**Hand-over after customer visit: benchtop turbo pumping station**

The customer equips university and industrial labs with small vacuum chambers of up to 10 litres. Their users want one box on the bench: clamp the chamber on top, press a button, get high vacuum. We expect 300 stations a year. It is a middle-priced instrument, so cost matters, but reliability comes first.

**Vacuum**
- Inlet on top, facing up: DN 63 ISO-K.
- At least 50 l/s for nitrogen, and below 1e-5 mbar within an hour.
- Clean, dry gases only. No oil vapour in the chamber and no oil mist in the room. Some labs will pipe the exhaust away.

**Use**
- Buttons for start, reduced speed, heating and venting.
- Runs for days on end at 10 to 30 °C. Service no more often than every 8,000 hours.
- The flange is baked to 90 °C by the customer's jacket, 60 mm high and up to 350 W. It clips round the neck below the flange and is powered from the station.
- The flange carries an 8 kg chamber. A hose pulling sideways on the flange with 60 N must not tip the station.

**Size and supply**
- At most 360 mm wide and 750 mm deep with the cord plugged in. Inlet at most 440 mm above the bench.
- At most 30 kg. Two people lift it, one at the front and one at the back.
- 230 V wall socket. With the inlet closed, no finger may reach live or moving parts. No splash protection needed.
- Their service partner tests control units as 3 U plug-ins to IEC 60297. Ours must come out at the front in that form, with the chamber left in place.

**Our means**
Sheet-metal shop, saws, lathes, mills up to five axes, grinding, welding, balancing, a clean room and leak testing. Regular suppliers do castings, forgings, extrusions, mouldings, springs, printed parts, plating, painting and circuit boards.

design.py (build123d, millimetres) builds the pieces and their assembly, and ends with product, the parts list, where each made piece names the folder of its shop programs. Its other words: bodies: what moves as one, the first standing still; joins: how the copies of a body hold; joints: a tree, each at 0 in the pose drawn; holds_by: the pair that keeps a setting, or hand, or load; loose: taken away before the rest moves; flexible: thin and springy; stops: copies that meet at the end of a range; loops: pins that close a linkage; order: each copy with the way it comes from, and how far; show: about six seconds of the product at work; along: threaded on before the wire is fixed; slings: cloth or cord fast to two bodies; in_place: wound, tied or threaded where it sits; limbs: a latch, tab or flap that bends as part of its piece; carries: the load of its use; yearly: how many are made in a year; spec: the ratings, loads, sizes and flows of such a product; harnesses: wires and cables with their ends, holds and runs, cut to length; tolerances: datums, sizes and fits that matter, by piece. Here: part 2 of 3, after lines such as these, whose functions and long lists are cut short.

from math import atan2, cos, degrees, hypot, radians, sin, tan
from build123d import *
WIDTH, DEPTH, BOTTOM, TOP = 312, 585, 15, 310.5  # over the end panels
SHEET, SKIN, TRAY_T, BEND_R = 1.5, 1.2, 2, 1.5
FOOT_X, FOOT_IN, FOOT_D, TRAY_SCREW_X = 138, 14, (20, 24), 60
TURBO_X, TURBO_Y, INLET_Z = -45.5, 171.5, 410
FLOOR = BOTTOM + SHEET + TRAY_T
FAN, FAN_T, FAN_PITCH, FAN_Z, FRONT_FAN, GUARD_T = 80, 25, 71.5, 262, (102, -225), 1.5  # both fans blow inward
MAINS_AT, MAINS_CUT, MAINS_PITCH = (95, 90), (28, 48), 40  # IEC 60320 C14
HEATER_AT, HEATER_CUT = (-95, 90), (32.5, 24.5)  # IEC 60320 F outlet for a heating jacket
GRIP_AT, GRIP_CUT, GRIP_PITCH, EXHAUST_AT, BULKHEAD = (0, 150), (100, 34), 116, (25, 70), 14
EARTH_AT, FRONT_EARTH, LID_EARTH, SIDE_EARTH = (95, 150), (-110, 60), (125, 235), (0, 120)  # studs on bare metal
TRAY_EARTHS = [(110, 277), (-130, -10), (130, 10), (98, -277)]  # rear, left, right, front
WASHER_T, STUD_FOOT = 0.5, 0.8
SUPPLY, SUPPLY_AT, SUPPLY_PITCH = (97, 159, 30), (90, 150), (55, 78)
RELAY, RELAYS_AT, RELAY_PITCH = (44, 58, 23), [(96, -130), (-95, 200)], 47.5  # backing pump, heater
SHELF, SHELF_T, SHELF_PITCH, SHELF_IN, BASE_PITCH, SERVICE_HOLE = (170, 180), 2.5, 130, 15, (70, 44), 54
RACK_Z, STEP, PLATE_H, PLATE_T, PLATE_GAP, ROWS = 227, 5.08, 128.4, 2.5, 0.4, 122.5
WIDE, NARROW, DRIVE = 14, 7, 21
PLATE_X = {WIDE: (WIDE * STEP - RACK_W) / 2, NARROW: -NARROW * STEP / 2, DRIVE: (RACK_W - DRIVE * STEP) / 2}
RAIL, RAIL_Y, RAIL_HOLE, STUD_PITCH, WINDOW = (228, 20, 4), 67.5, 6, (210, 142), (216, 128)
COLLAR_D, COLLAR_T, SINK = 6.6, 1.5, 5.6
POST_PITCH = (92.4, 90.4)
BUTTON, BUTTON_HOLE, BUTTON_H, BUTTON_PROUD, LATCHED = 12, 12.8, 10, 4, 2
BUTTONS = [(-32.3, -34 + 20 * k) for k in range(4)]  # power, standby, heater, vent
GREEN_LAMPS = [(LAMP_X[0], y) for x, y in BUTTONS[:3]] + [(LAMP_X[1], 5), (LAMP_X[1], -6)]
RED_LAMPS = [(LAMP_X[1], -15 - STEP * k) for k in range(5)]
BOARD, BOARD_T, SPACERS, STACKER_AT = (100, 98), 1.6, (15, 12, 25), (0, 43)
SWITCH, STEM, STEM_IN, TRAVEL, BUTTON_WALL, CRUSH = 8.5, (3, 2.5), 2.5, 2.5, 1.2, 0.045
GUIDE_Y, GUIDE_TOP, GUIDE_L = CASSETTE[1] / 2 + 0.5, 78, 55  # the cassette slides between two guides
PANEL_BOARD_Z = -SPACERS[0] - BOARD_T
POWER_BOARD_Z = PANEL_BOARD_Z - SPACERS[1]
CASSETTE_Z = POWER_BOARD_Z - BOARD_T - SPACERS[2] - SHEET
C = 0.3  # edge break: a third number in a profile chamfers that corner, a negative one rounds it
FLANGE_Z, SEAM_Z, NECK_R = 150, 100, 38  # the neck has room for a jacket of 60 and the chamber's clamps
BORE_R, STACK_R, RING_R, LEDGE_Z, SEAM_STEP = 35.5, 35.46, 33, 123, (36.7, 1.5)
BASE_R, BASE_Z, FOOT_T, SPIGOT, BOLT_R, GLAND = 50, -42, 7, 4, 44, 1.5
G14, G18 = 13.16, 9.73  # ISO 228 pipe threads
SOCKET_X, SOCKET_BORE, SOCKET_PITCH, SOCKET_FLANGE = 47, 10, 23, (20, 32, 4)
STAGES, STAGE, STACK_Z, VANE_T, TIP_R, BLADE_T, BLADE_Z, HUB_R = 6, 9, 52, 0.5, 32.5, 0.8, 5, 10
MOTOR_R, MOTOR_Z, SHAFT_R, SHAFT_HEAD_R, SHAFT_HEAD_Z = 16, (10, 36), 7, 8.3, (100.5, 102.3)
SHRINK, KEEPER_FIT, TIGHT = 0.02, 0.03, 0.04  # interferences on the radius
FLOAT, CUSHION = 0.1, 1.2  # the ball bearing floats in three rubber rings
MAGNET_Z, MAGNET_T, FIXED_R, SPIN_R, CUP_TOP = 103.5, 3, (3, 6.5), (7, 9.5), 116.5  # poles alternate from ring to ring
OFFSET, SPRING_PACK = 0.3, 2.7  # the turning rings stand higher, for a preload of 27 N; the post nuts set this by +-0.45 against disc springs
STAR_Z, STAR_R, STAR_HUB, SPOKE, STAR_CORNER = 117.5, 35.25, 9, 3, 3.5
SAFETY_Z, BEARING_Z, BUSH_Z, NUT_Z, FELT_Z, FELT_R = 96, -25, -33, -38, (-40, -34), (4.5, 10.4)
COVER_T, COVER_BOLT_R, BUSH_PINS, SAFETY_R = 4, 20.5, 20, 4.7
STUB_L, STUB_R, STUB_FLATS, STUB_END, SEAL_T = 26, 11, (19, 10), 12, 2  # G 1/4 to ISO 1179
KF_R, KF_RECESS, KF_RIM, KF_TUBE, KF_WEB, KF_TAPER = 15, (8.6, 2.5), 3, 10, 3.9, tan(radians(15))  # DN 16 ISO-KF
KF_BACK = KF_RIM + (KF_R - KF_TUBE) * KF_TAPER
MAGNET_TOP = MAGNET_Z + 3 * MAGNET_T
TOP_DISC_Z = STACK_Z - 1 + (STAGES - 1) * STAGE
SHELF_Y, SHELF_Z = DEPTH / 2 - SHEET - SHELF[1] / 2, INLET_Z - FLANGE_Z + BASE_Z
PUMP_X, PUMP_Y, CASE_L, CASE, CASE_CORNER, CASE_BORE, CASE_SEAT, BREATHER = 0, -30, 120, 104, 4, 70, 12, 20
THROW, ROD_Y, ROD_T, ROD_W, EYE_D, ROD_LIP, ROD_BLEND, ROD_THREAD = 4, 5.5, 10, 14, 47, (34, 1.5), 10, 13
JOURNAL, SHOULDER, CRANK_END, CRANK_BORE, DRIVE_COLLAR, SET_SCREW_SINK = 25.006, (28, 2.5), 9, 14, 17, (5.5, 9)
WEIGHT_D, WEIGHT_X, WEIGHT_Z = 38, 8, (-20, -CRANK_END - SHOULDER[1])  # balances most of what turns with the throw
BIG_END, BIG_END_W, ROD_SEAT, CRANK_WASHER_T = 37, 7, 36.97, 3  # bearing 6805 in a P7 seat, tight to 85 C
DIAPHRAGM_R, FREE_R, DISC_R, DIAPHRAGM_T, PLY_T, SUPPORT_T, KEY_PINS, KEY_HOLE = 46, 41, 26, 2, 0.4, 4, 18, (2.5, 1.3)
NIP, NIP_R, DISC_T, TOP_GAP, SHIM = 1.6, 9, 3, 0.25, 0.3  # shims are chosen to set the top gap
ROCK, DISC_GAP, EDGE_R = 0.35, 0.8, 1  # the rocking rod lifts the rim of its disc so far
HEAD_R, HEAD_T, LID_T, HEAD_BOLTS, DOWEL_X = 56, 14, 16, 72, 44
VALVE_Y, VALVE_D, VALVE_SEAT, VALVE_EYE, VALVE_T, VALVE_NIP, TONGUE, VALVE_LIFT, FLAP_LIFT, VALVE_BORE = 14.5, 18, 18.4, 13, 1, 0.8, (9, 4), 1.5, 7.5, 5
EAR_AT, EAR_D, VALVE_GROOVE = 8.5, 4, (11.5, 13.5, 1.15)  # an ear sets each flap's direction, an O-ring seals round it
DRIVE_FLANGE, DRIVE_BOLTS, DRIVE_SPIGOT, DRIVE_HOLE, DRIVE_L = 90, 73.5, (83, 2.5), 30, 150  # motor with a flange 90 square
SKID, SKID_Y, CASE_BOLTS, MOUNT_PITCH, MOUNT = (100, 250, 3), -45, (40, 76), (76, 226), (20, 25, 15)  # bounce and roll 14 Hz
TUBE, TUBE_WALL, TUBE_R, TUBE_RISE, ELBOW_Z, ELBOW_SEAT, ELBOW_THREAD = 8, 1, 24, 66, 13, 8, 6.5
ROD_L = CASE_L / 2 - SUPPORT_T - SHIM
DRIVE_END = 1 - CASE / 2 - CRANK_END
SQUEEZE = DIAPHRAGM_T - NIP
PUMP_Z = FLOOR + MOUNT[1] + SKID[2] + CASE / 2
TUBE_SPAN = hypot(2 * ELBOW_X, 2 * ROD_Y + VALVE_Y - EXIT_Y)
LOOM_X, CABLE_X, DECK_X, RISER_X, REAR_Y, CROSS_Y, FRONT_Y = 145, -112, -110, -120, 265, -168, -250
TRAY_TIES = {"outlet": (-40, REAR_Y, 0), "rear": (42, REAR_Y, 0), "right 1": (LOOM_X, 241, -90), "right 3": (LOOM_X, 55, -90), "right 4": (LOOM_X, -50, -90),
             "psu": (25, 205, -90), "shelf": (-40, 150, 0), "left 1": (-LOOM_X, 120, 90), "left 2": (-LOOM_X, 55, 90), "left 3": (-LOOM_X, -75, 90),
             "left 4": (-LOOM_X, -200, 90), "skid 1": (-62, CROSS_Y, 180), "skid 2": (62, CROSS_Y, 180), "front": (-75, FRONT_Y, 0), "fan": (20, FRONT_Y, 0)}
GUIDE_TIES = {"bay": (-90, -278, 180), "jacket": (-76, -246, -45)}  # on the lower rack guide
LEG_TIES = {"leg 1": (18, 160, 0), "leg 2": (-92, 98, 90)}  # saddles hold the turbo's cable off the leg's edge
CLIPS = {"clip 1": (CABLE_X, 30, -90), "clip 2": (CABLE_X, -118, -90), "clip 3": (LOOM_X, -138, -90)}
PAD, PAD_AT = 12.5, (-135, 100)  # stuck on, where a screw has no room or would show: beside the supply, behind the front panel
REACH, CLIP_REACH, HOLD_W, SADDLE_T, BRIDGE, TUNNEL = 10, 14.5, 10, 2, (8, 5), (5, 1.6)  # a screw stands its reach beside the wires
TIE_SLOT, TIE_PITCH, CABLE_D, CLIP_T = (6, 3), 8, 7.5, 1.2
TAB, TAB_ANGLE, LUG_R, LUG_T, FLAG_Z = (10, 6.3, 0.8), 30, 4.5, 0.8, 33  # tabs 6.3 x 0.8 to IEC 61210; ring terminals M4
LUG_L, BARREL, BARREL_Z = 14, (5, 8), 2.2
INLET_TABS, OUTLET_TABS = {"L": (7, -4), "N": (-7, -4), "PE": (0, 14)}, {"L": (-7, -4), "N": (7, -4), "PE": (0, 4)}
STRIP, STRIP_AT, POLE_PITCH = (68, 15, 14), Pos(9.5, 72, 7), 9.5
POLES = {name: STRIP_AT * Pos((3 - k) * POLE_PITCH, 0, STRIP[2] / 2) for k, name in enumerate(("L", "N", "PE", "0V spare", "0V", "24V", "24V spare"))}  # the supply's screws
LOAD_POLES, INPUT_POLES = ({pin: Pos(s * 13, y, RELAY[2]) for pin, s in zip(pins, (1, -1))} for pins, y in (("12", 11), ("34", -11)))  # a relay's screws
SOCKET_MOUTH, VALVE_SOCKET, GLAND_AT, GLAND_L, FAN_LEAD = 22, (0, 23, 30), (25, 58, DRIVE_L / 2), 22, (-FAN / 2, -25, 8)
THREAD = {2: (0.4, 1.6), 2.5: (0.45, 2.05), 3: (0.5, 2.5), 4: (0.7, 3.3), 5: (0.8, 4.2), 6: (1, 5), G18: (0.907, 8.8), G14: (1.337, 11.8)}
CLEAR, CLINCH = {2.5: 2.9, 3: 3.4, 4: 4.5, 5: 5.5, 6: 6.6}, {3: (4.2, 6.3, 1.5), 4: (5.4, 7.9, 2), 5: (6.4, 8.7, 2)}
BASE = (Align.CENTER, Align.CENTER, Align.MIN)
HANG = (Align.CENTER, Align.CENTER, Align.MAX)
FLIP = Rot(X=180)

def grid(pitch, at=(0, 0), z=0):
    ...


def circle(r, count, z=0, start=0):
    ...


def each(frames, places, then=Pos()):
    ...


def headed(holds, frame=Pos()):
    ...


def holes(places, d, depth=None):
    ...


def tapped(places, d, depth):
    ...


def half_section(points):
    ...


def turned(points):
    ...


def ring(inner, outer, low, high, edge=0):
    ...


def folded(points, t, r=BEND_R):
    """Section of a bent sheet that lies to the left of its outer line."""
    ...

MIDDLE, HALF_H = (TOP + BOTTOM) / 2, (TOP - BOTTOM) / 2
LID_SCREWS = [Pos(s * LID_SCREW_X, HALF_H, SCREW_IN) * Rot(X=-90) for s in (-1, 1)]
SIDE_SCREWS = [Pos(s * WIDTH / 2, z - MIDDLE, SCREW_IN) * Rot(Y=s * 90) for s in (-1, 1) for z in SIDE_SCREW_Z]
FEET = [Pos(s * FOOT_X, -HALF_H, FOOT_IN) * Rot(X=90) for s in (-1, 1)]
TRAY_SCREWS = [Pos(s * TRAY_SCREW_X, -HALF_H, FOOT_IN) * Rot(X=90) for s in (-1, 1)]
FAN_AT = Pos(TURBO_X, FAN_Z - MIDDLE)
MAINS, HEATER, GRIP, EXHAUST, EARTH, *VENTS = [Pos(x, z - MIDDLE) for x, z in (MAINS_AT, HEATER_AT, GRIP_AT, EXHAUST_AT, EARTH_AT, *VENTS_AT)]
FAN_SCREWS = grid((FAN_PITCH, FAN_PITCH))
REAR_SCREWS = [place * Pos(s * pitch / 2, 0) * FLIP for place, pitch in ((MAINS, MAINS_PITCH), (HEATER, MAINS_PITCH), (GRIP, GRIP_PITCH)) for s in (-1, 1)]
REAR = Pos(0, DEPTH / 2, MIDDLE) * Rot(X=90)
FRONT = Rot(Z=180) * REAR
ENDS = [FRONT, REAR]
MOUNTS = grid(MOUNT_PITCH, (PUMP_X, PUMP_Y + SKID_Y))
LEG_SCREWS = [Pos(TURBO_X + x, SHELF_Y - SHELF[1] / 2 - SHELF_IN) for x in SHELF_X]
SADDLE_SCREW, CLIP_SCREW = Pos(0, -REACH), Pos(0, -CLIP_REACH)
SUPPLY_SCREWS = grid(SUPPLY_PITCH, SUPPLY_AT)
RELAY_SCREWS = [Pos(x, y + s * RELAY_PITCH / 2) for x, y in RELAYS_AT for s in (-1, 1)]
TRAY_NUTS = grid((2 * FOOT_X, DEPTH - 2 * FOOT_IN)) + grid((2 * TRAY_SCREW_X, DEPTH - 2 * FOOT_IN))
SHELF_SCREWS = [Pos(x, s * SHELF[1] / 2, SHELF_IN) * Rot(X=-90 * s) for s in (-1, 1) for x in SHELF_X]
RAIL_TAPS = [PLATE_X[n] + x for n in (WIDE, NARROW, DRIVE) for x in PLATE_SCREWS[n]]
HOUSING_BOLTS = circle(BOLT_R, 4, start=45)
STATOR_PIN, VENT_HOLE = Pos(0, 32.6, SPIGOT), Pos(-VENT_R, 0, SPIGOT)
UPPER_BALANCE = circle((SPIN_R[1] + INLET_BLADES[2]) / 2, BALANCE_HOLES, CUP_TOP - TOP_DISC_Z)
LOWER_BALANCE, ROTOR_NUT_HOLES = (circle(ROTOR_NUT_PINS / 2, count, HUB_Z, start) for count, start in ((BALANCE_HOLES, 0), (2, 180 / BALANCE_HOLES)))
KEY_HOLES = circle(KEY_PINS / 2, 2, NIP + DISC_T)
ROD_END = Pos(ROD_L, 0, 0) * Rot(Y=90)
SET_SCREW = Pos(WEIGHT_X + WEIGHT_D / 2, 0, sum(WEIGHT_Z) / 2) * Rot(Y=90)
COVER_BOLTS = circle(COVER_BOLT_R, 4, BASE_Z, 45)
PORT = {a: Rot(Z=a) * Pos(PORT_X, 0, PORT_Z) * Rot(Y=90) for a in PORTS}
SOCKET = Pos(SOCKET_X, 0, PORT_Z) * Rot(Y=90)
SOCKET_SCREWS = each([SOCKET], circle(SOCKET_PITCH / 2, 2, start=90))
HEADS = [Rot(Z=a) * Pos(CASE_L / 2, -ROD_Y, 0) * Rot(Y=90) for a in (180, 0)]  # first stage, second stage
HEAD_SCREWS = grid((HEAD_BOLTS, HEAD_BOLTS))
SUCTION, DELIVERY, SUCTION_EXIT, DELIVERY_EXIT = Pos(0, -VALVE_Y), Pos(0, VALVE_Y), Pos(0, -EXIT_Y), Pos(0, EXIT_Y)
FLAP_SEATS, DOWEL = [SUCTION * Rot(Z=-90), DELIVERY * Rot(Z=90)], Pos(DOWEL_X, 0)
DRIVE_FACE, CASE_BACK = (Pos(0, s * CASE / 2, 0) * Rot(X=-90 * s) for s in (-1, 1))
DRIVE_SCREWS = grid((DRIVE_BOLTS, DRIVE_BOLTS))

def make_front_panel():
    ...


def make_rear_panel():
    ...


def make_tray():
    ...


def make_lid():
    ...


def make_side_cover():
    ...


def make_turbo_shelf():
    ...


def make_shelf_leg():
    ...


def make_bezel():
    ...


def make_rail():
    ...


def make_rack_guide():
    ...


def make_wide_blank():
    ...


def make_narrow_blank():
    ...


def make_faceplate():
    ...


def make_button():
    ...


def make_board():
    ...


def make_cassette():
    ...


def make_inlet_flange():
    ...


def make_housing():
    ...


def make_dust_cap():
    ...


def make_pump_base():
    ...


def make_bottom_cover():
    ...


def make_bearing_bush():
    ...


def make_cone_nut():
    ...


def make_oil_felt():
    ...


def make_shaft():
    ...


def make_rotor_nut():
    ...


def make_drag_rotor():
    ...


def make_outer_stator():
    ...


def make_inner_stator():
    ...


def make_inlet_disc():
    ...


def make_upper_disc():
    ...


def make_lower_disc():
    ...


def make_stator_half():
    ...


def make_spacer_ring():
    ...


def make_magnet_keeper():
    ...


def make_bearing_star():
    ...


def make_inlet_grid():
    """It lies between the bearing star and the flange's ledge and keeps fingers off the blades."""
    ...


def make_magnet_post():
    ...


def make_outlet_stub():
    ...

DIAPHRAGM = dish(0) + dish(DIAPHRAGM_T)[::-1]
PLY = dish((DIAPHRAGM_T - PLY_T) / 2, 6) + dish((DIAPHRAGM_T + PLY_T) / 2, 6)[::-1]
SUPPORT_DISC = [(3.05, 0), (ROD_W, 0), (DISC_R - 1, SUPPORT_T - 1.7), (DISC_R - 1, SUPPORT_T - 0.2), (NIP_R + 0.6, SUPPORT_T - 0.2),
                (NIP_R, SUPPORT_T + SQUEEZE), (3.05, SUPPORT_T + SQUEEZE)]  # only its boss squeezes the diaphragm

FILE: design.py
CLAMPING_DISC = [(0, -15), (3, -15, 0.7), (3, -3), (2.3, -3), (2.3, -1), (3, -1), (3, 0), (5, 0), (5, NIP), (DISC_R, NIP, -EDGE_R), (DISC_R, NIP + 1.2),
                 (12, NIP + DISC_T), (0, NIP + DISC_T)]
CRANK_SPACER = ring(12.55, SHOULDER[0] / 2, BIG_END_W - CRANK_END, CRANK_END - BIG_END_W)
CROWN = THROW + DIAPHRAGM_T + DISC_T + TOP_GAP
HEAD = [(0, CROWN), (12, CROWN), (DISC_R + DISC_GAP, CROWN - 1.6), (DISC_R + DISC_GAP, THROW + DIAPHRAGM_T + ROCK - 0.15, -EDGE_R), (FREE_R + 0.6, NIP, -5),
        (DIAPHRAGM_R + 0.5, NIP), (DIAPHRAGM_R + 0.5, 0), (HEAD_R, 0, 0.5), (HEAD_R, HEAD_T, 0.5), (0, HEAD_T)]
HEAD_COVER = [(0, 0), (HEAD_R, 0, 0.5), (HEAD_R, LID_T, 1), (0, LID_T)]


def make_crankcase():
    with BuildPart() as part:
        with BuildSketch(Plane.YZ):
            RectangleRounded(CASE, CASE, CASE_CORNER)
            Circle(CASE_BORE / 2, mode=Mode.SUBTRACT)
        extrude(amount=CASE_L / 2, both=True)
        holes(HEADS, 2 * FREE_R, CASE_SEAT)
        fillet([e for e in part.edges(Select.LAST).filter_by(GeomType.CIRCLE) if abs(e.arc_center.X) > CASE_L / 2 - 0.1], EDGE_R)
        tapped(each(HEADS, HEAD_SCREWS), 5, 11)
        holes([DRIVE_FACE], *DRIVE_SPIGOT)
        holes([DRIVE_FACE], DRIVE_HOLE, CASE / 2)
        tapped(each([DRIVE_FACE], DRIVE_SCREWS) + grid(CASE_BOLTS, z=-CASE / 2), 6, 12)
        holes([CASE_BACK], BREATHER, CASE / 2)  # the crank screw goes in through it
    return part.part


def make_skid():
    with BuildPart() as part:
        with BuildSketch():
            RectangleRounded(*SKID[:2], 8)
        extrude(amount=SKID[2])
        holes(grid(MOUNT_PITCH) + grid(CASE_BOLTS, (0, -SKID_Y)), CLEAR[6])
    return part.part


def make_eccentric():
    """Both rods ride on one throw: the first head delivers while the second draws, and the air's push on the two diaphragms cancels."""
    with BuildPart() as part:
        with Locations((WEIGHT_X, 0, WEIGHT_Z[0])):
            Cylinder(WEIGHT_D / 2, WEIGHT_Z[1] - WEIGHT_Z[0], align=BASE)
        with Locations((-THROW, 0, WEIGHT_Z[1])):
            Cylinder(SHOULDER[0] / 2, SHOULDER[1], align=BASE)
            Cylinder(JOURNAL / 2, CRANK_END - WEIGHT_Z[1], align=BASE)
        holes([Pos()], CRANK_BORE)
        holes([SET_SCREW], *SET_SCREW_SINK)
        holes([SET_SCREW], 5, WEIGHT_X + WEIGHT_D / 2)
    return part.part


def make_crank_spacer():
    return turned(CRANK_SPACER)


def rod_outline():
    with BuildSketch() as sketch:
        Circle(EYE_D / 2)
        Rectangle(ROD_L, ROD_W, align=(Align.MIN, Align.CENTER))
        fillet(sketch.vertices().filter_by_position(Axis.X, 1, EYE_D / 2), ROD_BLEND)
    return sketch.face()


def make_rod():
    with BuildPart() as part:
        extrude(rod_outline(), ROD_T / 2, both=True)
        holes([Pos()], ROD_LIP[0])
        holes([Pos(0, 0, ROD_T / 2)], ROD_SEAT, ROD_T - ROD_LIP[1])
        tapped([ROD_END], 6, ROD_THREAD)
    return part.part


def make_support_disc():
    return turned(SUPPORT_DISC)


def make_diaphragm_ply():
    return turned(PLY)


def make_diaphragm():
    with BuildPart() as part:
        revolve(half_section(DIAPHRAGM), Axis.Z)
        revolve(half_section(PLY), Axis.Z, mode=Mode.SUBTRACT)
    return part.part


def make_clamping_disc():
    with BuildPart() as part:
        revolve(half_section(CLAMPING_DISC), Axis.Z)
        holes(KEY_HOLES, *KEY_HOLE)
    return part.part


def make_head():
    groove = turned(ring(*VALVE_GROOVE[:2], -VALVE_GROOVE[2], 0))
    with BuildPart() as part:
        revolve(half_section(HEAD), Axis.Z)
        holes(HEAD_SCREWS, CLEAR[5])
        with Locations((0, 0, HEAD_T)):
            holes([SUCTION, DELIVERY], VALVE_SEAT, VALVE_NIP)
            holes([SUCTION], VALVE_EYE, VALVE_NIP + VALVE_LIFT)
            holes([SUCTION_EXIT, DELIVERY], VALVE_BORE)
            holes(each(FLAP_SEATS, [Pos(EAR_AT, 0)]), EAR_D, VALVE_NIP)
            holes([DOWEL], 2.98, 5)
            with Locations(SUCTION, DELIVERY):
                add(groove, mode=Mode.SUBTRACT)
    return part.part


def make_head_cover():
    with BuildPart() as part:
        revolve(half_section(HEAD_COVER), Axis.Z)
        holes(HEAD_SCREWS, CLEAR[5])
        holes([DELIVERY], VALVE_EYE, VALVE_LIFT)
        holes([DOWEL], 3.2, 6)
        holes([SUCTION, DELIVERY_EXIT], VALVE_BORE)
        tapped(each([Pos(0, 0, LID_T)], [SUCTION, DELIVERY_EXIT]), G18, ELBOW_THREAD)
    return part.part


def make_valve_flap():
    with BuildPart() as part:
        with BuildSketch():
            Circle(VALVE_D / 2)
            Circle(VALVE_EYE / 2, mode=Mode.SUBTRACT)
            Circle(TONGUE[0] / 2)
            with Locations((EAR_AT, 0)):
                Circle(EAR_D / 2 - 0.2)
            Rectangle(VALVE_EYE / 2 + 1, TONGUE[1], align=(Align.MIN, Align.CENTER))
        extrude(amount=VALVE_T)
    return part.part


def tube_along(path):
    with BuildPart() as part:
        with BuildSketch(Plane(path @ 0, z_dir=path % 0)):
            Circle(TUBE / 2)
            Circle(TUBE / 2 - TUBE_WALL, mode=Mode.SUBTRACT)
        sweep(path=path)
    return part.part


def make_transfer_tube():
    return tube_along(FilletPolyline((0, 0, 0), (0, 0, TUBE_RISE), (TUBE_SPAN, 0, TUBE_RISE), (TUBE_SPAN, 0, 0), radius=TUBE_R).wire())


# ---- Bought parts
def shank(d, length):
    return [(0, -length), (d / 2, -length, 0.12 * d)]


def pan_screw(d, length):
    head, high = {2.5: (5, 2.1), 3: (5.6, 2.4), 4: (8, 3.1), 5: (9.5, 3.7)}[d]
    with BuildPart() as part:
        revolve(half_section(shank(d, length) + [(d / 2, 0), (head / 2, 0), (head / 2, high), (0, high)]), Axis.Z)
        fillet(part.edges().sort_by(Axis.Z)[-1], 0.6 * high)
        cross_recess(d, high)
    return part.part


def cross_recess(d, z):
    with BuildSketch(Plane.XY.offset(z), mode=Mode.PRIVATE) as cross:
        Rectangle(d, d / 4)
        Rectangle(d / 4, d)
    extrude(cross.sketch, -d / 2, mode=Mode.SUBTRACT)


def countersunk_screw(d, length):
    with BuildPart() as part:
        revolve(half_section(shank(d, length) + [(d / 2, -0.62 * d), (1.12 * d, 0), (0, 0)]), Axis.Z)
        cross_recess(d, 0)
    return part.part


def cap_screw(d, length):
    head = {3: 5.5, 4: 7, 5: 8.5, 6: 10}[d]
    with BuildPart() as part:
        revolve(half_section(shank(d, length) + [(d / 2, 0), (head / 2, 0), (head / 2, d, 0.1 * d), (0, d)]), Axis.Z)
        extrude(hex_face(d - 1, d), -d / 2, mode=Mode.SUBTRACT)
    return part.part


def set_screw(d, length):
    return turned(shank(d, length) + [(d / 2, 0), (0, 0)])


def hex_face(flats, z=0):
    with BuildSketch(Plane.XY.offset(z)) as sketch:
        RegularPolygon(flats / 2, 6, major_radius=False)
    return sketch.sketch.face()


def nut(d, high=None, collar=0):
    flats, usual = {2.5: (5, 2), 4: (7, 3.2), 5: (8, 4.7), 6: (10, 5.2), 14: (17, 4)}[d]
    with BuildPart() as part:
        extrude(hex_face(flats), high or usual)
        if collar:
            with Locations((0, 0, usual)):
                Cone(0.47 * flats, 0.4 * flats, collar, align=BASE)
        Hole(d / 2)
    return part.part


def clinch_nut(d):
    hole, body, high = CLINCH[d]
    return turned([(d / 2, -0.9), (hole / 2, -0.9), (hole / 2, 0), (body / 2, 0), (body / 2, high), (d / 2, high)])


def rod_of(*steps):
    """A solid of steps (diameter, from, to)."""
    with BuildPart() as part:
        for d, low, high in steps:
            with Locations((0, 0, low)):
                Cylinder(d / 2, high - low, align=BASE)
    return part.part


def spacer(length):
    with BuildPart() as part:
        extrude(hex_face(5), -length)
        add(rod_of((2.5, -length - 6, -length)))
        Hole(1.25, 7)
    return part.part


def o_ring(bore, cord):
    return Torus((bore + cord) / 2, cord / 2)


def switch_body():
    with BuildPart() as part:
        Box(SWITCH, SWITCH, SWITCH, align=BASE)
        with Locations((0, 0, 1)):
            Box(STEM[0] + 1.1, STEM[1] + 1.1, SWITCH - 2, align=BASE, mode=Mode.SUBTRACT)
            Box(STEM[0] + 0.1, STEM[1] + 0.1, SWITCH, align=BASE, mode=Mode.SUBTRACT)
    return part.part


def switch_stem():
    with BuildPart() as part:
        with Locations((0, 0, 1 + TRAVEL)):
            Box(STEM[0] + 1, STEM[1] + 1, SWITCH - 2 - TRAVEL, align=BASE)
            Box(*STEM, SPACERS[0] + PLATE_T + BUTTON_PROUD - BUTTON_H + STEM_IN - 1 - TRAVEL, align=BASE)
    return part.part


def lamp():
    with BuildPart() as part:
        add(rod_of((4, 0, SPACERS[0] - 2.5), (3, 0, SPACERS[0] + PLATE_T)))
        fillet(part.edges().sort_by(Axis.Z)[-1], 1.2)
    return part.part


def fan():
    with BuildPart() as part:
        Box(FAN, FAN, FAN_T, align=BASE)
        Hole(FAN / 2 - 2)
        Cylinder(16, FAN_T, align=BASE)
        with PolarLocations(0, 2):
            with Locations(Rot(Z=45), Rot(Z=-45)):
                Box(FAN / 2, 4, 3, align=(Align.MIN, Align.CENTER, Align.MIN))
        holes(grid((FAN_PITCH, FAN_PITCH)), CLEAR[4])
    return part.part


def fan_guard():
    with BuildPart() as part:
        with BuildSketch():
            for r in range(FAN // 2 - 2, 0, -7):
                Circle(r)
                Circle(r - GUARD_T, mode=Mode.SUBTRACT)
            for angle in (45, -45):
                Rectangle(hypot(FAN_PITCH, FAN_PITCH), GUARD_T, rotation=angle)
            with Locations(*grid((FAN_PITCH, FAN_PITCH))):
                Circle(4)
                Circle(CLEAR[4] / 2, mode=Mode.SUBTRACT)
        extrude(amount=GUARD_T)
    return part.part


def bridge():
    """The wires lie on it along x, and the tie passes under it."""
    fillet(Box(HOLD_W, *BRIDGE, align=BASE).edges().group_by(Axis.Z)[-1], 0.8)
    with Locations((0, 0, SADDLE_T)):
        Box(TUNNEL[0], BRIDGE[0], TUNNEL[1], align=BASE, mode=Mode.SUBTRACT)


def saddle():
    with BuildPart() as part:
        with Locations((0, BRIDGE[0] / 2)):
            Box(HOLD_W, REACH + (HOLD_W + BRIDGE[0]) / 2, SADDLE_T, align=(Align.CENTER, Align.MAX, Align.MIN))
        bridge()
        holes([SADDLE_SCREW], CLEAR[4])
    return part.part


def tie_pad():
    with BuildPart() as part:
        Box(PAD, PAD, SADDLE_T, align=BASE)
        bridge()
    return part.part


def cable_clip():
    r = CABLE_D / 2 + CLIP_T
    with BuildPart() as part:
        with BuildSketch(Plane.YZ):
            Rectangle(CLIP_REACH + HOLD_W / 2, 2 * CLIP_T, align=(Align.MAX, Align.MIN))
            with Locations((0, r)):
                Circle(r)
                Circle(CABLE_D / 2, mode=Mode.SUBTRACT)
        extrude(amount=HOLD_W / 2, both=True)
        holes([CLIP_SCREW], CLEAR[4])
    return part.part


def ring_terminal():
    with BuildPart() as part:
        Cylinder(LUG_R, LUG_T, align=BASE)
        Box(LUG_L, BARREL[0] - 2, LUG_T, align=(Align.MIN, Align.CENTER, Align.MIN))
        with Locations(Pos(LUG_L, 0, BARREL_Z) * Rot(Y=90)):
            Cylinder(BARREL[0] / 2, BARREL[1], align=HANG)
        Hole(2.15)
    return part.part


def earth_tab():
    tip = (LUG_R + 1 + TAB[0] * cos(radians(TAB_ANGLE)), TAB[0] * sin(radians(TAB_ANGLE)))
    with BuildPart() as part:
        extrude(Plane.XZ * folded([(0, 0), (LUG_R + 1, 0), tip], LUG_T, LUG_T), TAB[1] / 2, both=True)
        Cylinder(LUG_R, LUG_T, align=BASE)
        Hole(2.15)
    return part.part


def tabs(places):
    with Locations(*[(x, y, FLAG_Z) for x, y in places.values()]):
        Box(*TAB[::-1])

def mains_inlet():
    with BuildPart() as part:
        Box(MAINS_PITCH + 10, MAINS_CUT[1] + 6, 3, align=HANG)
        Box(MAINS_CUT[0] - 0.6, MAINS_CUT[1] - 0.6, 28, align=BASE)
        with Locations((0, -12, -3)):
            Box(24, 17, 16, align=BASE, mode=Mode.SUBTRACT)
        with Locations((0, 14, -3)):
            Box(18, 12, 3, align=HANG)
        tabs(INLET_TABS)
        holes(circle(MAINS_PITCH / 2, 2), CLEAR[3])
    return part.part


def heater_outlet():
    with BuildPart() as part:
        Box(MAINS_PITCH + 10, HEATER_CUT[1] + 6, 3, align=HANG)
        Box(HEATER_CUT[0] - 0.6, HEATER_CUT[1] - 0.6, 28, align=BASE)
        with Locations(*[(x, y, -3) for x, y in ((-7, -2), (0, 2), (7, -2))]):
            Box(2.5, 5, 16, align=BASE, mode=Mode.SUBTRACT)
        tabs(OUTLET_TABS)
        holes(circle(MAINS_PITCH / 2, 2), CLEAR[3])
    return part.part


def rear_grip():
    with BuildPart() as part:
        Box(GRIP_PITCH + 12, GRIP_CUT[1] + 12, 3, align=HANG)
        Box(GRIP_CUT[0] - 0.6, GRIP_CUT[1] - 0.6, 28, align=BASE)
        with BuildSketch(Plane.XY.offset(-3)):
            RectangleRounded(GRIP_CUT[0] - 6, GRIP_CUT[1] - 6, 6)
        extrude(amount=28.5, mode=Mode.SUBTRACT)
        holes(circle(GRIP_PITCH / 2, 2), CLEAR[3])
    return part.part


def motor_socket():
    with BuildPart() as part:
        Box(*SOCKET_FLANGE, align=BASE)
        add(rod_of((SOCKET_BORE - 0.2, -3, 0), (15, 0, SOCKET_MOUTH - 10), (12, 0, SOCKET_MOUTH)))  # M12, L-coded, to IEC 61076-2-111
        holes(circle(SOCKET_PITCH / 2, 2, start=90), CLEAR[3])
    return part.part


def vent_valve():
    with BuildPart() as part:
        add(rod_of((G18, -8, 0), (16, 0, 12), (26, 12, 45)))
        with Locations(Pos(VALVE_SOCKET) * Rot(X=90)):
            Cylinder(4, VALVE_SOCKET[1], align=BASE)  # M8, to IEC 61076-2-104
    return part.part


def rubber_mount():
    d, high, waist = MOUNT
    return turned([(0, -10), (3, -10), (3, 0), (d / 2, 0), (d / 2, 3), (waist / 2, 7), (waist / 2, high - 7), (d / 2, high - 3), (d / 2, high),
                   (3, high), (3, high + 11), (0, high + 11)])


def terminal_screws(poles, d):
    screw = rod_of((d, 0, LUG_T), (1.75 * d, LUG_T, LUG_T + d / 2))
    with Locations(*poles.values()):
        add(screw)


def power_supply():
    with BuildPart() as part:
        Box(*SUPPLY, align=BASE)
        holes(grid(SUPPLY_PITCH), 3, 5)
        with Locations(STRIP_AT):
            Box(*STRIP[:2], SUPPLY[2], align=BASE, mode=Mode.SUBTRACT)
    return part.part


def terminal_strip():
    with BuildPart() as part:
        with Locations(STRIP_AT):
            Box(*STRIP, align=BASE)
        with Locations(*POLES.values()):
            Box(POLE_PITCH - 1, *STRIP[1:], align=BASE, mode=Mode.SUBTRACT)
        terminal_screws(POLES, 4)
    return part.part


def relay():
    with BuildPart() as part:
        Box(*RELAY[:2], 3, align=BASE)
        Box(RELAY[0], RELAY_PITCH - 12, RELAY[2], align=BASE)
        holes(circle(RELAY_PITCH / 2, 2, start=90), CLEAR[4])
        terminal_screws(LOAD_POLES, 4)
        terminal_screws(INPUT_POLES, 3)
    return part.part


def gland():
    with BuildPart() as part:
        Cylinder(9, GLAND_L, align=BASE)
        fillet(part.edges().sort_by(Axis.Z)[-1], 4)
        extrude(hex_face(19), 4)
        extrude(hex_face(19, 7), 10)
    return part.part


def drive_motor():
    with BuildPart() as part:
        Box(DRIVE_FLANGE, DRIVE_FLANGE, 8, align=BASE)
        add(rod_of((DRIVE_FLANGE - 2, 0, DRIVE_L), (DRIVE_SPIGOT[0] - 0.05, 0.5 - DRIVE_SPIGOT[1], 0)))
        with Locations((0, DRIVE_FLANGE / 2 + 10, DRIVE_L / 2)):
            Box(50, 36, 70)  # terminal box with the capacitor
        add(Pos(GLAND_AT) * Rot(Y=90) * gland())
        holes(DRIVE_SCREWS, CLEAR[6])
        holes([Pos()], DRIVE_COLLAR + 0.04, 40)
    return part.part


def drive_shaft():
    end, collar = DRIVE_END, -CASE / 2 - WEIGHT_Z[0]
    with BuildPart() as part:
        revolve(half_section([(0, end), (CRANK_BORE / 2 - 0.01, end, 0.8), (CRANK_BORE / 2 - 0.01, collar), (DRIVE_COLLAR / 2, collar), (DRIVE_COLLAR / 2, 40), (0, 40)]), Axis.Z)
        with Locations((CRANK_BORE / 2, 0, collar)):
            Box(2, CRANK_BORE, 50, align=HANG, mode=Mode.SUBTRACT)
        holes([Pos(0, 0, end)], 6, 14)
    return part.part


def elbow():
    with BuildPart() as part:
        add(rod_of((G18, -5.5, 0), (14, 0, ELBOW_Z + 8)))
        with Locations(Pos(0, 0, ELBOW_Z) * Rot(Y=-90)):
            Cylinder(6.5, 22, align=BASE)
            Cylinder(2.8, 22, align=BASE, mode=Mode.SUBTRACT)
            with Locations((0, 0, ELBOW_SEAT)):
                Cylinder(TUBE / 2 - 0.04, 22, align=BASE, mode=Mode.SUBTRACT)  # its collet grips the tube
        holes([Pos()], 6, ELBOW_Z + 3)
    return part.part


KF_ADAPTER = [(KF_RECESS[0], 0), (KF_R, 0), (KF_R, KF_RIM), (KF_TUBE, KF_BACK), (KF_TUBE, 12), (7, 14), (7, 30), (TUBE / 2, 30), (TUBE / 2, 16), (3, 16),
              (3, KF_RECESS[1]), (KF_RECESS[0], KF_RECESS[1])]
BULKHEAD_FITTING = [(G18 / 2, -9), (9, -9, 0.5), (9, 0), (BULKHEAD / 2, 0), (BULKHEAD / 2, 22), (TUBE / 2 - 0.04, 22), (TUBE / 2 - 0.04, 8), (3, 8), (3, -2), (G18 / 2, -2)]
KF_RING = [(7.5, -2), (8.5, -2), (8.5, 0), (9.1, 0), (9.1, KF_WEB), (8.5, KF_WEB), (8.5, KF_WEB + 2), (7.5, KF_WEB + 2)]


def kf_clamp(screw):
    flank = lambda r: KF_WEB / 2 + KF_RIM + (KF_R - r) * KF_TAPER
    with BuildPart() as part:
        revolve(half_section([(11.5, -8), (21, -8, 2), (21, 8, 2), (11.5, 8), (11.5, flank(11.5)), (17, flank(17)), (17, -flank(17)), (11.5, -flank(11.5))]), Axis.Z, 180)
        with Locations((-25, 4, 0), (25, 4, 0)):
            Box(12, 8, 12)
        if screw:
            with Locations((-26, 13, 0)):
                Box(5, 10, 22)
    return part.part


# ---- Where the units stand
RACK = Pos(0, -DEPTH / 2 - RAIL[2], RACK_Z) * Rot(X=90)
FACE = RACK * Pos(PLATE_X[DRIVE], 0)
POWER = FACE * Pos(0, 0, POWER_BOARD_Z) * Rot(Y=180)
TURBO = Pos(TURBO_X, TURBO_Y, INLET_Z - FLANGE_Z)
STUB = TURBO * PORT[-90] * Pos(0, 0, SEAL_T)
ADAPTER = STUB * Pos(0, 0, STUB_L + KF_WEB)
PUMP = Pos(PUMP_X, PUMP_Y, PUMP_Z)
CRANK = PUMP * Rot(X=-90)
SIDES = each([PUMP], HEADS)
RODS = [PUMP * Pos(-THROW, 0) * Rot(Z=a) * Pos(0, -ROD_Y) * Rot(X=90) for a in (180, 0)]
PISTONS = [side * Pos(0, 0, z) for side, z in zip(SIDES, (THROW, -THROW))]  # at top and at bottom dead centre
VALVES = each(SIDES, FLAP_SEATS, Pos(0, 0, HEAD_T - VALVE_NIP))
FITTINGS = each(SIDES, [SUCTION, DELIVERY_EXIT], Pos(0, 0, HEAD_T + LID_T))
FITTINGS[3] *= Rot(Z=-90)  # the exhaust leaves toward the rear
SOCKETS = [(f * Pos(-ELBOW_SEAT, 0, ELBOW_Z)).position for f in FITTINGS]
SHELF_AT = Pos(TURBO_X, SHELF_Y, SHELF_Z) * Rot(Y=180)
FANS = [REAR * FAN_AT * Pos(0, 0, SHEET), Pos(*FRONT_FAN, FLOOR)]
SILENCER = REAR * EXHAUST * FLIP * Pos(0, 0, 9)
COVERS = [Rot(Z=a) * Pos(0, -WIDTH / 2, 0) * Rot(X=90) for a in (-90, 90)]
EARTHS = [REAR * EARTH * Pos(0, 0, SHEET), *[Pos(x, y, FLOOR) for x, y in TRAY_EARTHS]]
COVER_STUDS = [FRONT * Pos(FRONT_EARTH[0], FRONT_EARTH[1] - MIDDLE, SHEET), Pos(*LID_EARTH, TOP) * FLIP, *each(COVERS, [Pos(SIDE_EARTH)], FLIP)]  # front, lid, sides
EARTH_TABS = [stud * Pos(0, 0, STUD_FOOT + WASHER_T) * Rot(Z=heading) for stud, heading in zip(COVER_STUDS, (0, 90, 0, 0))]
# Each ring terminal has a toothed washer and a nut of its own: stud, tier, heading of its wire
RINGS = {"inlet": (0, 0, -90), "panel": (0, 1, 0), "tray": (1, 1, 0), "loom": (1, 0, 190), "left": (2, 0, -90), "motor": (3, 0, -75), "right": (3, 1, 90), "front": (4, 0, 180)}
LUGS = [EARTHS[stud] * Pos(0, 0, WASHER_T + tier * (LUG_T + 3.2 + WASHER_T)) * Rot(Z=heading) for stud, tier, heading in RINGS.values()]
LEG = Pos(0, SHELF_Y - SHELF[1] / 2 - SHELF_T) * Rot(X=90)
SADDLES = headed(TRAY_TIES, Pos(0, 0, FLOOR)) | headed(GUIDE_TIES, Pos(0, 0, RACK_Z - GUIDE_Y)) | headed(LEG_TIES, LEG)
PADS = {"right 2": Pos(LOOM_X + 0.5, SUPPLY_AT[1], FLOOR) * Rot(Z=90), "panel": Pos(PAD_AT[0], SHEET - DEPTH / 2, PAD_AT[1]) * Rot(X=-90) * Rot(Z=90)}
CLIPPED = headed(CLIPS, Pos(0, 0, FLOOR))
PUSHED = [LATCHED, 0, 0, 0]
SWITCHES = [FACE * Pos(x, y, -SPACERS[0]) for x, y in BUTTONS]
Z = lambda z: Pos(0, 0, z)


def hose(start, leaves, end, arrives):
    bend = Spline(start + Vector(leaves) * 20, end - Vector(arrives) * 40, tangents=[leaves, arrives])
    return tube_along(Wire([*Line(start, bend @ 0).edges(), *bend.edges(), *Line(bend @ 1, end).edges()]))


if __name__ == "__main__":
    def at(places, piece):
        return [place * piece for place in places]

    stage = lambda k, z=0: TURBO * Z(STACK_Z + k * STAGE + z)
    magnets = [TURBO * Z(MAGNET_Z + k * MAGNET_T) for k in range(3)]
    rack_screws = [RACK * Pos(x, s * ROWS / 2, PLATE_T) for x in RAIL_TAPS for s in (-1, 1)]
    posts = each([FACE], grid(POST_PITCH))
    studs = each([RACK], grid(STUD_PITCH), FLIP)
    saddle_nuts = [SADDLES[name] * SADDLE_SCREW * Z(-t) * FLIP for ties, t in ((TRAY_TIES, TRAY_T), (GUIDE_TIES, SHEET), (LEG_TIES, SHELF_T)) for name in ties]
    weld_stud, washer = rod_of((5.5, 0, STUD_FOOT), (4, 0, 12)), turned(ring(2.15, 4, 0, WASHER_T))
    skid = PUMP * Pos(0, SKID_Y, -CASE / 2 - SKID[2])
    diaphragms = [SIDES[0] * Z(DIAPHRAGM_T) * FLIP, SIDES[1]]
    run = SOCKETS[2] - SOCKETS[1]
    assembly = Compound(children=[
        Z(FLOOR - TRAY_T) * make_tray(),  # Tray-1
        FRONT * make_front_panel(),  # Front panel-1
        REAR * make_rear_panel(),  # Rear panel-1
        Z(TOP + SKIN) * make_lid(),  # Lid-1
        *at(COVERS, make_side_cover()),  # Side cover
        *at(each(ENDS, LID_SCREWS + SIDE_SCREWS, Z(-SHEET) * FLIP), clinch_nut(5)),  # Panel nut
        *at(each(ENDS, LID_SCREWS, Z(SKIN)), pan_screw(5, 8)),  # Lid screw
        *at(each(ENDS, SIDE_SCREWS, Z(SKIN)), pan_screw(5, 8)),  # Cover screw
        *at(each([Z(FLOOR)], TRAY_NUTS) + each([Z(FLOOR - TRAY_T)], LEG_SCREWS, FLIP), clinch_nut(5)),  # Tray nut
        *at(each(ENDS, TRAY_SCREWS), pan_screw(5, 8)),  # Tray screw
        *at(each(ENDS, FEET), turned(shank(5, 8) + [(2.5, 0), (FOOT_D[1] / 2, 0), (FOOT_D[0] / 2, BOTTOM, 1), (0, BOTTOM)])),  # Foot
        RACK * make_bezel(),  # Bezel-1
        *at(studs, weld_stud),  # Bezel stud
        *at(each(studs, [Z(RAIL[2] + 2 * SHEET)]), washer),  # Bezel washer
        *at(each(studs, [Z(RAIL[2] + 2 * SHEET + WASHER_T)]), nut(4)),  # Bezel nut
        *at([RACK * Pos(0, RAIL_Y), RACK * Pos(0, -RAIL_Y, -RAIL[2]) * FLIP], make_rail()),  # Rail
        *at(each([RACK * Z(-RAIL[2] - SHEET)], [Rot(Y=180), FLIP]), make_rack_guide()),  # Rack guide
        RACK * Pos(PLATE_X[WIDE], 0) * make_wide_blank(),  # Wide blank-1
        RACK * Pos(PLATE_X[NARROW], 0) * make_narrow_blank(),  # Narrow blank-1
        *at(rack_screws, turned(ring(1.35, COLLAR_D / 2, 0, COLLAR_T, C))),  # Screw collar
        *at(each(rack_screws, [Z(COLLAR_T)]), pan_screw(2.5, 8)),  # Rack screw

        FACE * make_faceplate(),  # Faceplate-1
        *at(each(posts, [Z(PLATE_T)]), countersunk_screw(2.5, 8)),  # Faceplate screw
        *at(posts, spacer(SPACERS[0])),  # Front spacer
        *at(each(posts, [Z(PANEL_BOARD_Z)]), spacer(SPACERS[1])),  # Middle spacer
        *at(each(posts, [Z(POWER_BOARD_Z - BOARD_T)]), spacer(SPACERS[2])),  # Rear spacer
        *at(each(posts, [Z(CASSETTE_Z) * FLIP]), nut(2.5)),  # Cassette nut
        FACE * Z(PANEL_BOARD_Z) * make_board(),  # Panel board-1
        POWER * make_board(),  # Power board-1
        FACE * Pos(*STACKER_AT, PANEL_BOARD_Z) * Box(6 * 2.54, 2.54, SPACERS[1], align=HANG),  # Board stacker-1
        FACE * Z(CASSETTE_Z) * make_cassette(),  # Cassette-1
        *at(SWITCHES, switch_body()),  # Switch
        *at([s * Z(-p) for s, p in zip(SWITCHES, PUSHED)], switch_stem()),  # Switch stem
        *at([FACE * Pos(*b, PLATE_T + BUTTON_PROUD - BUTTON_H - p) for b, p in zip(BUTTONS, PUSHED)], make_button()),  # Button
        *at([FACE * Pos(*p, -SPACERS[0]) for p in GREEN_LAMPS], lamp()),  # Green lamp
        *at([FACE * Pos(*p, -SPACERS[0]) for p in RED_LAMPS], lamp()),  # Red lamp

        *at(FANS, fan()),  # Fan
        *at(each([FANS[0] * Z(-SHEET), FANS[1] * Z(-TRAY_T)], FAN_SCREWS, FLIP), pan_screw(4, 35)),  # Fan screw
        *at(each(FANS, [Z(FAN_T)]), fan_guard()),  # Fan guard
        *at(each(FANS, FAN_SCREWS, Z(FAN_T + GUARD_T)), nut(4, collar=1.8)),  # Fan nut
        REAR * MAINS * mains_inlet(),  # Mains inlet-1
        REAR * HEATER * heater_outlet(),  # Heater outlet-1
        REAR * GRIP * rear_grip(),  # Rear grip-1
        *at(each([REAR], REAR_SCREWS, Z(3)), pan_screw(3, 8)),  # Rear screw
        *at(each([REAR * Z(SHEET)], REAR_SCREWS, FLIP), clinch_nut(3)),  # Rear nut
        REAR * MAINS * Pos(0, -12, 13) * Box(23.9, 16.9, 55, align=HANG),  # Mains plug-1
        *at([EARTHS[0] * Z(-SHEET), *each(EARTHS[1:], [Z(-TRAY_T)])], rod_of((4, 0, 16))),  # Earth stud
        *at(COVER_STUDS, weld_stud),  # Cover stud
        *at(LUGS, ring_terminal()),  # Earth lug
        *at(EARTH_TABS, earth_tab()),  # Earth tab
        *at(each(LUGS + EARTH_TABS, [Z(-WASHER_T)]), washer),  # Earth washer
        *at(each(LUGS + EARTH_TABS, [Z(LUG_T)]), nut(4)),  # Earth nut
        Pos(*SUPPLY_AT, FLOOR) * power_supply(),  # Power supply-1
        Pos(*SUPPLY_AT, FLOOR) * terminal_strip(),  # Terminal strip-1
        *at(each([Z(FLOOR - TRAY_T)], SUPPLY_SCREWS, FLIP), pan_screw(3, 5)),  # Supply screw
        Pos(*RELAYS_AT[0], FLOOR) * relay(),  # Pump relay-1
        Pos(*RELAYS_AT[1], FLOOR) * relay(),  # Heater relay-1
        *at(each([Z(FLOOR + 3)], RELAY_SCREWS), pan_screw(4, 8)),  # Relay screw
        *at(each([Z(FLOOR - TRAY_T)], RELAY_SCREWS, FLIP), clinch_nut(4)),  # Relay nut
        *at(SADDLES.values(), saddle()),  # Wire saddle
        *at(each(SADDLES.values(), [SADDLE_SCREW], Z(SADDLE_T)), pan_screw(4, 8)),  # Saddle screw
        *at(saddle_nuts, clinch_nut(4)),  # Saddle nut
        *at(PADS.values(), tie_pad()),  # Tie pad
        *at(CLIPPED.values(), cable_clip()),  # Cable clip
        *at(each(CLIPPED.values(), [CLIP_SCREW], Z(2 * CLIP_T)), pan_screw(4, 8)),  # Clip screw
        *at(each(CLIPPED.values(), [CLIP_SCREW], Z(-TRAY_T) * FLIP), clinch_nut(4)),  # Clip nut

        SHELF_AT * make_turbo_shelf(),  # Turbo shelf-1
        Pos(TURBO_X, SHELF_Y - SHELF[1] / 2, FLOOR) * Rot(X=90) * make_shelf_leg(),  # Shelf leg-1
        *at(each([SHELF_AT], SHELF_SCREWS, Z(-SHELF_T) * FLIP), clinch_nut(5)),  # Shelf nut
        *at(each([SHELF_AT], SHELF_SCREWS[:2], Z(SHELF_T)) + each([SHELF_AT], SHELF_SCREWS[2:], Z(SHEET)), pan_screw(5, 8)),  # Shelf screw
        *at(each([Z(FLOOR + SHELF_T)], LEG_SCREWS), cap_screw(5, 8)),  # Leg screw
        *at(each([TURBO], grid(BASE_PITCH, z=BASE_Z - SHELF_T), FLIP), cap_screw(5, 10)),  # Base screw
        TURBO * make_pump_base(),  # Pump base-1
        TURBO * make_housing(),  # Housing-1
        TURBO * make_inlet_flange(),  # Inlet flange-1
        TURBO * Z(FLANGE_Z) * make_dust_cap(),  # Dust cap-1
        TURBO * Z(GLAND / 2) * o_ring(71, 2),  # Housing seal-1
        *at(each([TURBO * Z(FOOT_T)], HOUSING_BOLTS), cap_screw(5, 16)),  # Housing screw
        TURBO * make_outer_stator(),  # Outer drag stator-1
        TURBO * STATOR_PIN * Z(-5) * rod_of((2, 0, 8)),  # Stator pin-1
        TURBO * make_inner_stator(),  # Inner drag stator-1
        TURBO * turned(ring(8, MOTOR_R, *MOTOR_Z, 0.5)),  # Turbo motor-1
        *at([stage(k) * Rot(Z=a) for k in range(STAGES) for a in (0, 180)], make_stator_half()),  # Stator half
        *at([stage(k, VANE_T) for k in range(STAGES)] + [stage(STAGES)], make_spacer_ring()),  # Spacer ring
        TURBO * make_bearing_star(),  # Bearing star-1
        TURBO * make_inlet_grid(),  # Inlet grid-1
        TURBO * turned(ring(RING_R, RING_R + 2, STACK_Z + (STAGES + 1) * STAGE - VANE_T, STAR_Z)),  # Stack spring-1
        TURBO * make_magnet_post(),  # Magnet post-1
        *at([TURBO * Z(LEDGE_Z + 2.5 * k) for k in range(2)], nut(5, 2.5)),  # Post nut
        TURBO * Z(MAGNET_TOP) * turned(ring(3.1, 6.25, 0, SPRING_PACK)),  # Post spring-1
        *at(magnets, turned(ring(*FIXED_R, 0, MAGNET_T, C))),  # Fixed magnet
        TURBO * Z(SAFETY_Z) * turned(ring(2, 4.5, 0, 4, 0.2)),  # Safety bearing-1
        TURBO * make_shaft(),  # Shaft-1
        TURBO * turned(ring(5.02, 7.5, MOTOR_Z[0] + 3, MOTOR_Z[1] - 3, C)),  # Motor magnet-1
        TURBO * make_drag_rotor(),  # Drag rotor-1
        TURBO * make_rotor_nut(),  # Rotor nut-1
        *at([TURBO * Z(TOP_DISC_Z) * UPPER_BALANCE[0], TURBO * LOWER_BALANCE[2] * Z(-2) * FLIP], set_screw(2, 2)),  # Balance screw
        *at([stage(k, -1) for k in range(3)], make_lower_disc()),  # Lower disc
        *at([stage(k, -1) for k in range(3, STAGES - 1)], make_upper_disc()),  # Upper disc
        TURBO * Z(TOP_DISC_Z) * make_inlet_disc(),  # Inlet disc-1
        *at(each(magnets, [Z(OFFSET)]), turned(ring(SPIN_R[0], SPIN_R[1] + TIGHT, 0, MAGNET_T, C))),  # Rotor magnet
        TURBO * make_magnet_keeper(),  # Magnet keeper-1
        TURBO * Z(BEARING_Z) * turned(ring(2.5, 4.25, 0, 5, C)),  # Turbo bearing inner-1
        TURBO * Z(BEARING_Z) * turned(ring(4.3, 8, 0, 5, C)),  # Turbo bearing outer-1
        TURBO * Z(BEARING_Z + 1.1) * o_ring(16, 1.5),  # Damping ring-1
        *at([TURBO * Z(BEARING_Z + z) for z in (5 + CUSHION / 2, -CUSHION / 2)], o_ring(13, 1.5)),  # Thrust ring
        TURBO * make_cone_nut(),  # Cone nut-1
        TURBO * make_bearing_bush(),  # Bearing bush-1
        TURBO * make_oil_felt(),  # Oil felt-1
        TURBO * make_bottom_cover(),  # Bottom cover-1
        TURBO * Z(BASE_Z + GLAND / 2) * o_ring(26, 2),  # Cover seal-1
        *at(each([TURBO * Z(-COVER_T)], COVER_BOLTS, FLIP), cap_screw(4, 12)),  # Bottom screw
        TURBO * SOCKET * motor_socket(),  # Motor socket-1
        *at(each([TURBO], SOCKET_SCREWS, Z(SOCKET_FLANGE[2])), cap_screw(3, 10)),  # Socket screw
        TURBO * PORT[180] * vent_valve(),  # Vent valve-1
        TURBO * PORT[-90] * turned(ring(6.85, 10.3, 0, SEAL_T)),  # Stub seal-1
        STUB * make_outlet_stub(),  # Outlet stub-1
        STUB * Z(STUB_L) * turned(KF_RING),  # Centring ring-1
        STUB * Z(STUB_L + KF_WEB / 2) * o_ring(18, 5),  # Foreline seal-1
        STUB * Z(STUB_L + KF_WEB / 2) * kf_clamp(True),  # Clamp front-1
        STUB * Z(STUB_L + KF_WEB / 2) * Rot(Z=180) * kf_clamp(False),  # Clamp back-1
        ADAPTER * turned(KF_ADAPTER),  # Hose adapter-1
        hose((ADAPTER * Z(16)).position, (0, -1, 0), SOCKETS[0], (0, 0, -1)),  # Foreline hose-1

        *at(each([Z(FLOOR)], MOUNTS), rubber_mount()),  # Rubber mount
        *at(each([Z(FLOOR - TRAY_T)], MOUNTS, FLIP) + each([skid * Z(SKID[2])], grid(MOUNT_PITCH)), nut(6, collar=1.8)),  # Mount nut
        skid * make_skid(),  # Skid-1
        *at(each([skid], grid(CASE_BOLTS, (0, -SKID_Y)), FLIP), cap_screw(6, 12)),  # Skid screw
        PUMP * make_crankcase(),  # Crankcase-1
        PUMP * DRIVE_FACE * drive_motor(),  # Backing motor-1
        PUMP * DRIVE_FACE * drive_shaft(),  # Motor shaft-1
        *at(each([PUMP * DRIVE_FACE * Z(8)], DRIVE_SCREWS), cap_screw(6, 18)),  # Motor screw
        CRANK * make_eccentric(),  # Eccentric-1
        CRANK * Pos(-THROW, 0) * make_crank_spacer(),  # Crank spacer-1
        CRANK * Pos(CRANK_BORE / 2 - 1 + 10, 0, sum(WEIGHT_Z) / 2) * Rot(Y=90) * set_screw(5, 10),  # Set screw-1
        CRANK * Z(CRANK_END) * turned(ring(3.2, 8.5, 0, CRANK_WASHER_T)),  # Crank washer-1
        CRANK * Z(CRANK_END + CRANK_WASHER_T) * cap_screw(6, 16),  # Crank screw-1
        *at(each(RODS, [Z(-BIG_END_W / 2)]), turned(ring(12.5, 14.4, 0, BIG_END_W, C))),  # Rod bearing inner

        *at(each(RODS, [Z(-BIG_END_W / 2)]), turned(ring(14.45, BIG_END / 2, 0, BIG_END_W, C))),  # Rod bearing outer
        *at(RODS, make_rod()),  # Rod
        *at(each(PISTONS, [Z(-SUPPORT_T)]), turned(ring(3.05, 6, -SHIM, 0))),  # Shim
        *at(each(PISTONS, [Z(-SUPPORT_T)]), make_support_disc()),  # Support disc
        *at(diaphragms, make_diaphragm()),  # Diaphragm
        *at(diaphragms, make_diaphragm_ply()),  # Diaphragm ply
        *at(each(PISTONS, [Z(SQUEEZE)]), make_clamping_disc()),  # Clamping disc
        *at(SIDES, make_head()),  # Head
        *at(VALVES, make_valve_flap()),  # Valve flap
        *at(each(SIDES, FLAP_SEATS, Z(HEAD_T - VALVE_GROOVE[2] / 2)), o_ring(23, 1.5)),  # Valve seal
        *at(each(SIDES, [DOWEL * Z(HEAD_T - 5)]), rod_of((3, 0, 10))),  # Head pin
        *at(each(SIDES, [Z(HEAD_T)]), make_head_cover()),  # Head cover
        *at(each(SIDES, HEAD_SCREWS, Z(HEAD_T + LID_T)), cap_screw(5, 40)),  # Head screw
        *at(FITTINGS, elbow()),  # Elbow
        hose(SOCKETS[3], (0, 1, 0), (REAR * EXHAUST * Z(8)).position, (0, 1, 0)),  # Exhaust hose-1
        REAR * EXHAUST * turned(BULKHEAD_FITTING),  # Bulkhead fitting-1
        REAR * EXHAUST * Z(SHEET) * nut(BULKHEAD),  # Bulkhead nut-1
        SILENCER * turned([(2.5, -5.5), (G18 / 2, -5.5), (G18 / 2, 0), (7, 0), (7, 26, 2), (2.5, 26)]),  # Silencer-1
        Pos(SOCKETS[1]) * Rot(Z=degrees(atan2(run.Y, run.X))) * make_transfer_tube(),  # Transfer tube-1
    ])


# ---- The product
def made(material, finish, *names):
    return {name: {"folder": name.lower().replace(" ", "_"), "material": material, "finish": finish, "threads": SCREWED.get(name, [])} for name in names}


def unit(name, finish, material, grams, **more):
    return {"bought": name, "finish": finish, "material": material, "grams": grams, **more}


def thread(male, d, start, end, pitch=None, at=(0, 0)):
    return {"male": male, "d": d, "pitch": pitch or THREAD[d][0], "from": [*at, start], "to": [*at, end]}


def copies(name, last, first=1):
    return [f"{name}-{k}" for k in range(first, last + 1)]


def put(names, way, travel=30):
    return {"put": names if isinstance(names, list) else [names], "from": list(way), "travel": travel}


def weave(names, *moves):
    return {"put": names, "path": [list(move) for move in moves]}


def group(name, first, *steps):
    return {"group": name, "steps": [{"put": [first]}, *steps]}


def point(place, x=0, y=0, z=0):
    return [round(v, 2) for v in (place * Pos(x, y, z)).position]


def at_saddles(name, ties):
    return [f"{name}-{k}" for k, tie in enumerate(SADDLES, 1) if tie in ties]


def saddled(ties, way):
    return [put(at_saddles(name, ties), way) for name in ("Wire saddle", "Saddle screw")]


def stacked(way, *rings):
    return [put([f"Earth {name}-{list(RINGS).index(ring) + 1}" for ring in rings], way, 20) for name in ("washer", "lug", "nut")]


def earthed(k, way):
    return [put(name, way) for name in (f"Cover stud-{k}", f"Earth washer-{len(LUGS) + k}", f"Earth tab-{k}", f"Earth nut-{len(LUGS) + k}")]


UP, DOWN, LEFT, RIGHT, FORE, AFT = (0, 0, 1), (0, 0, -1), (-1, 0, 0), (1, 0, 0), (0, -1, 0), (0, 1, 0)
OUTWARD = {1: LEFT, 2: RIGHT}  # of each head
GREY, DARK, WHITE, STEEL, ALU = "#c4c5c2 paint", "#6b696a paint", "#dcdcda paint", "stainless steel", "aluminium"
TRAY_INSERTS = copies("Relay nut", 4) + at_saddles("Saddle nut", TRAY_TIES) + copies("Clip nut", len(CLIPS)) + copies("Earth stud", len(EARTHS), 2)
DISCS = copies("Lower disc", 3) + copies("Upper disc", 2) + ["Inlet disc-1"]
LAMPS = copies("Green lamp", 5) + copies("Red lamp", 5)
KEYS = ["power", "standby", "heater", "vent"]
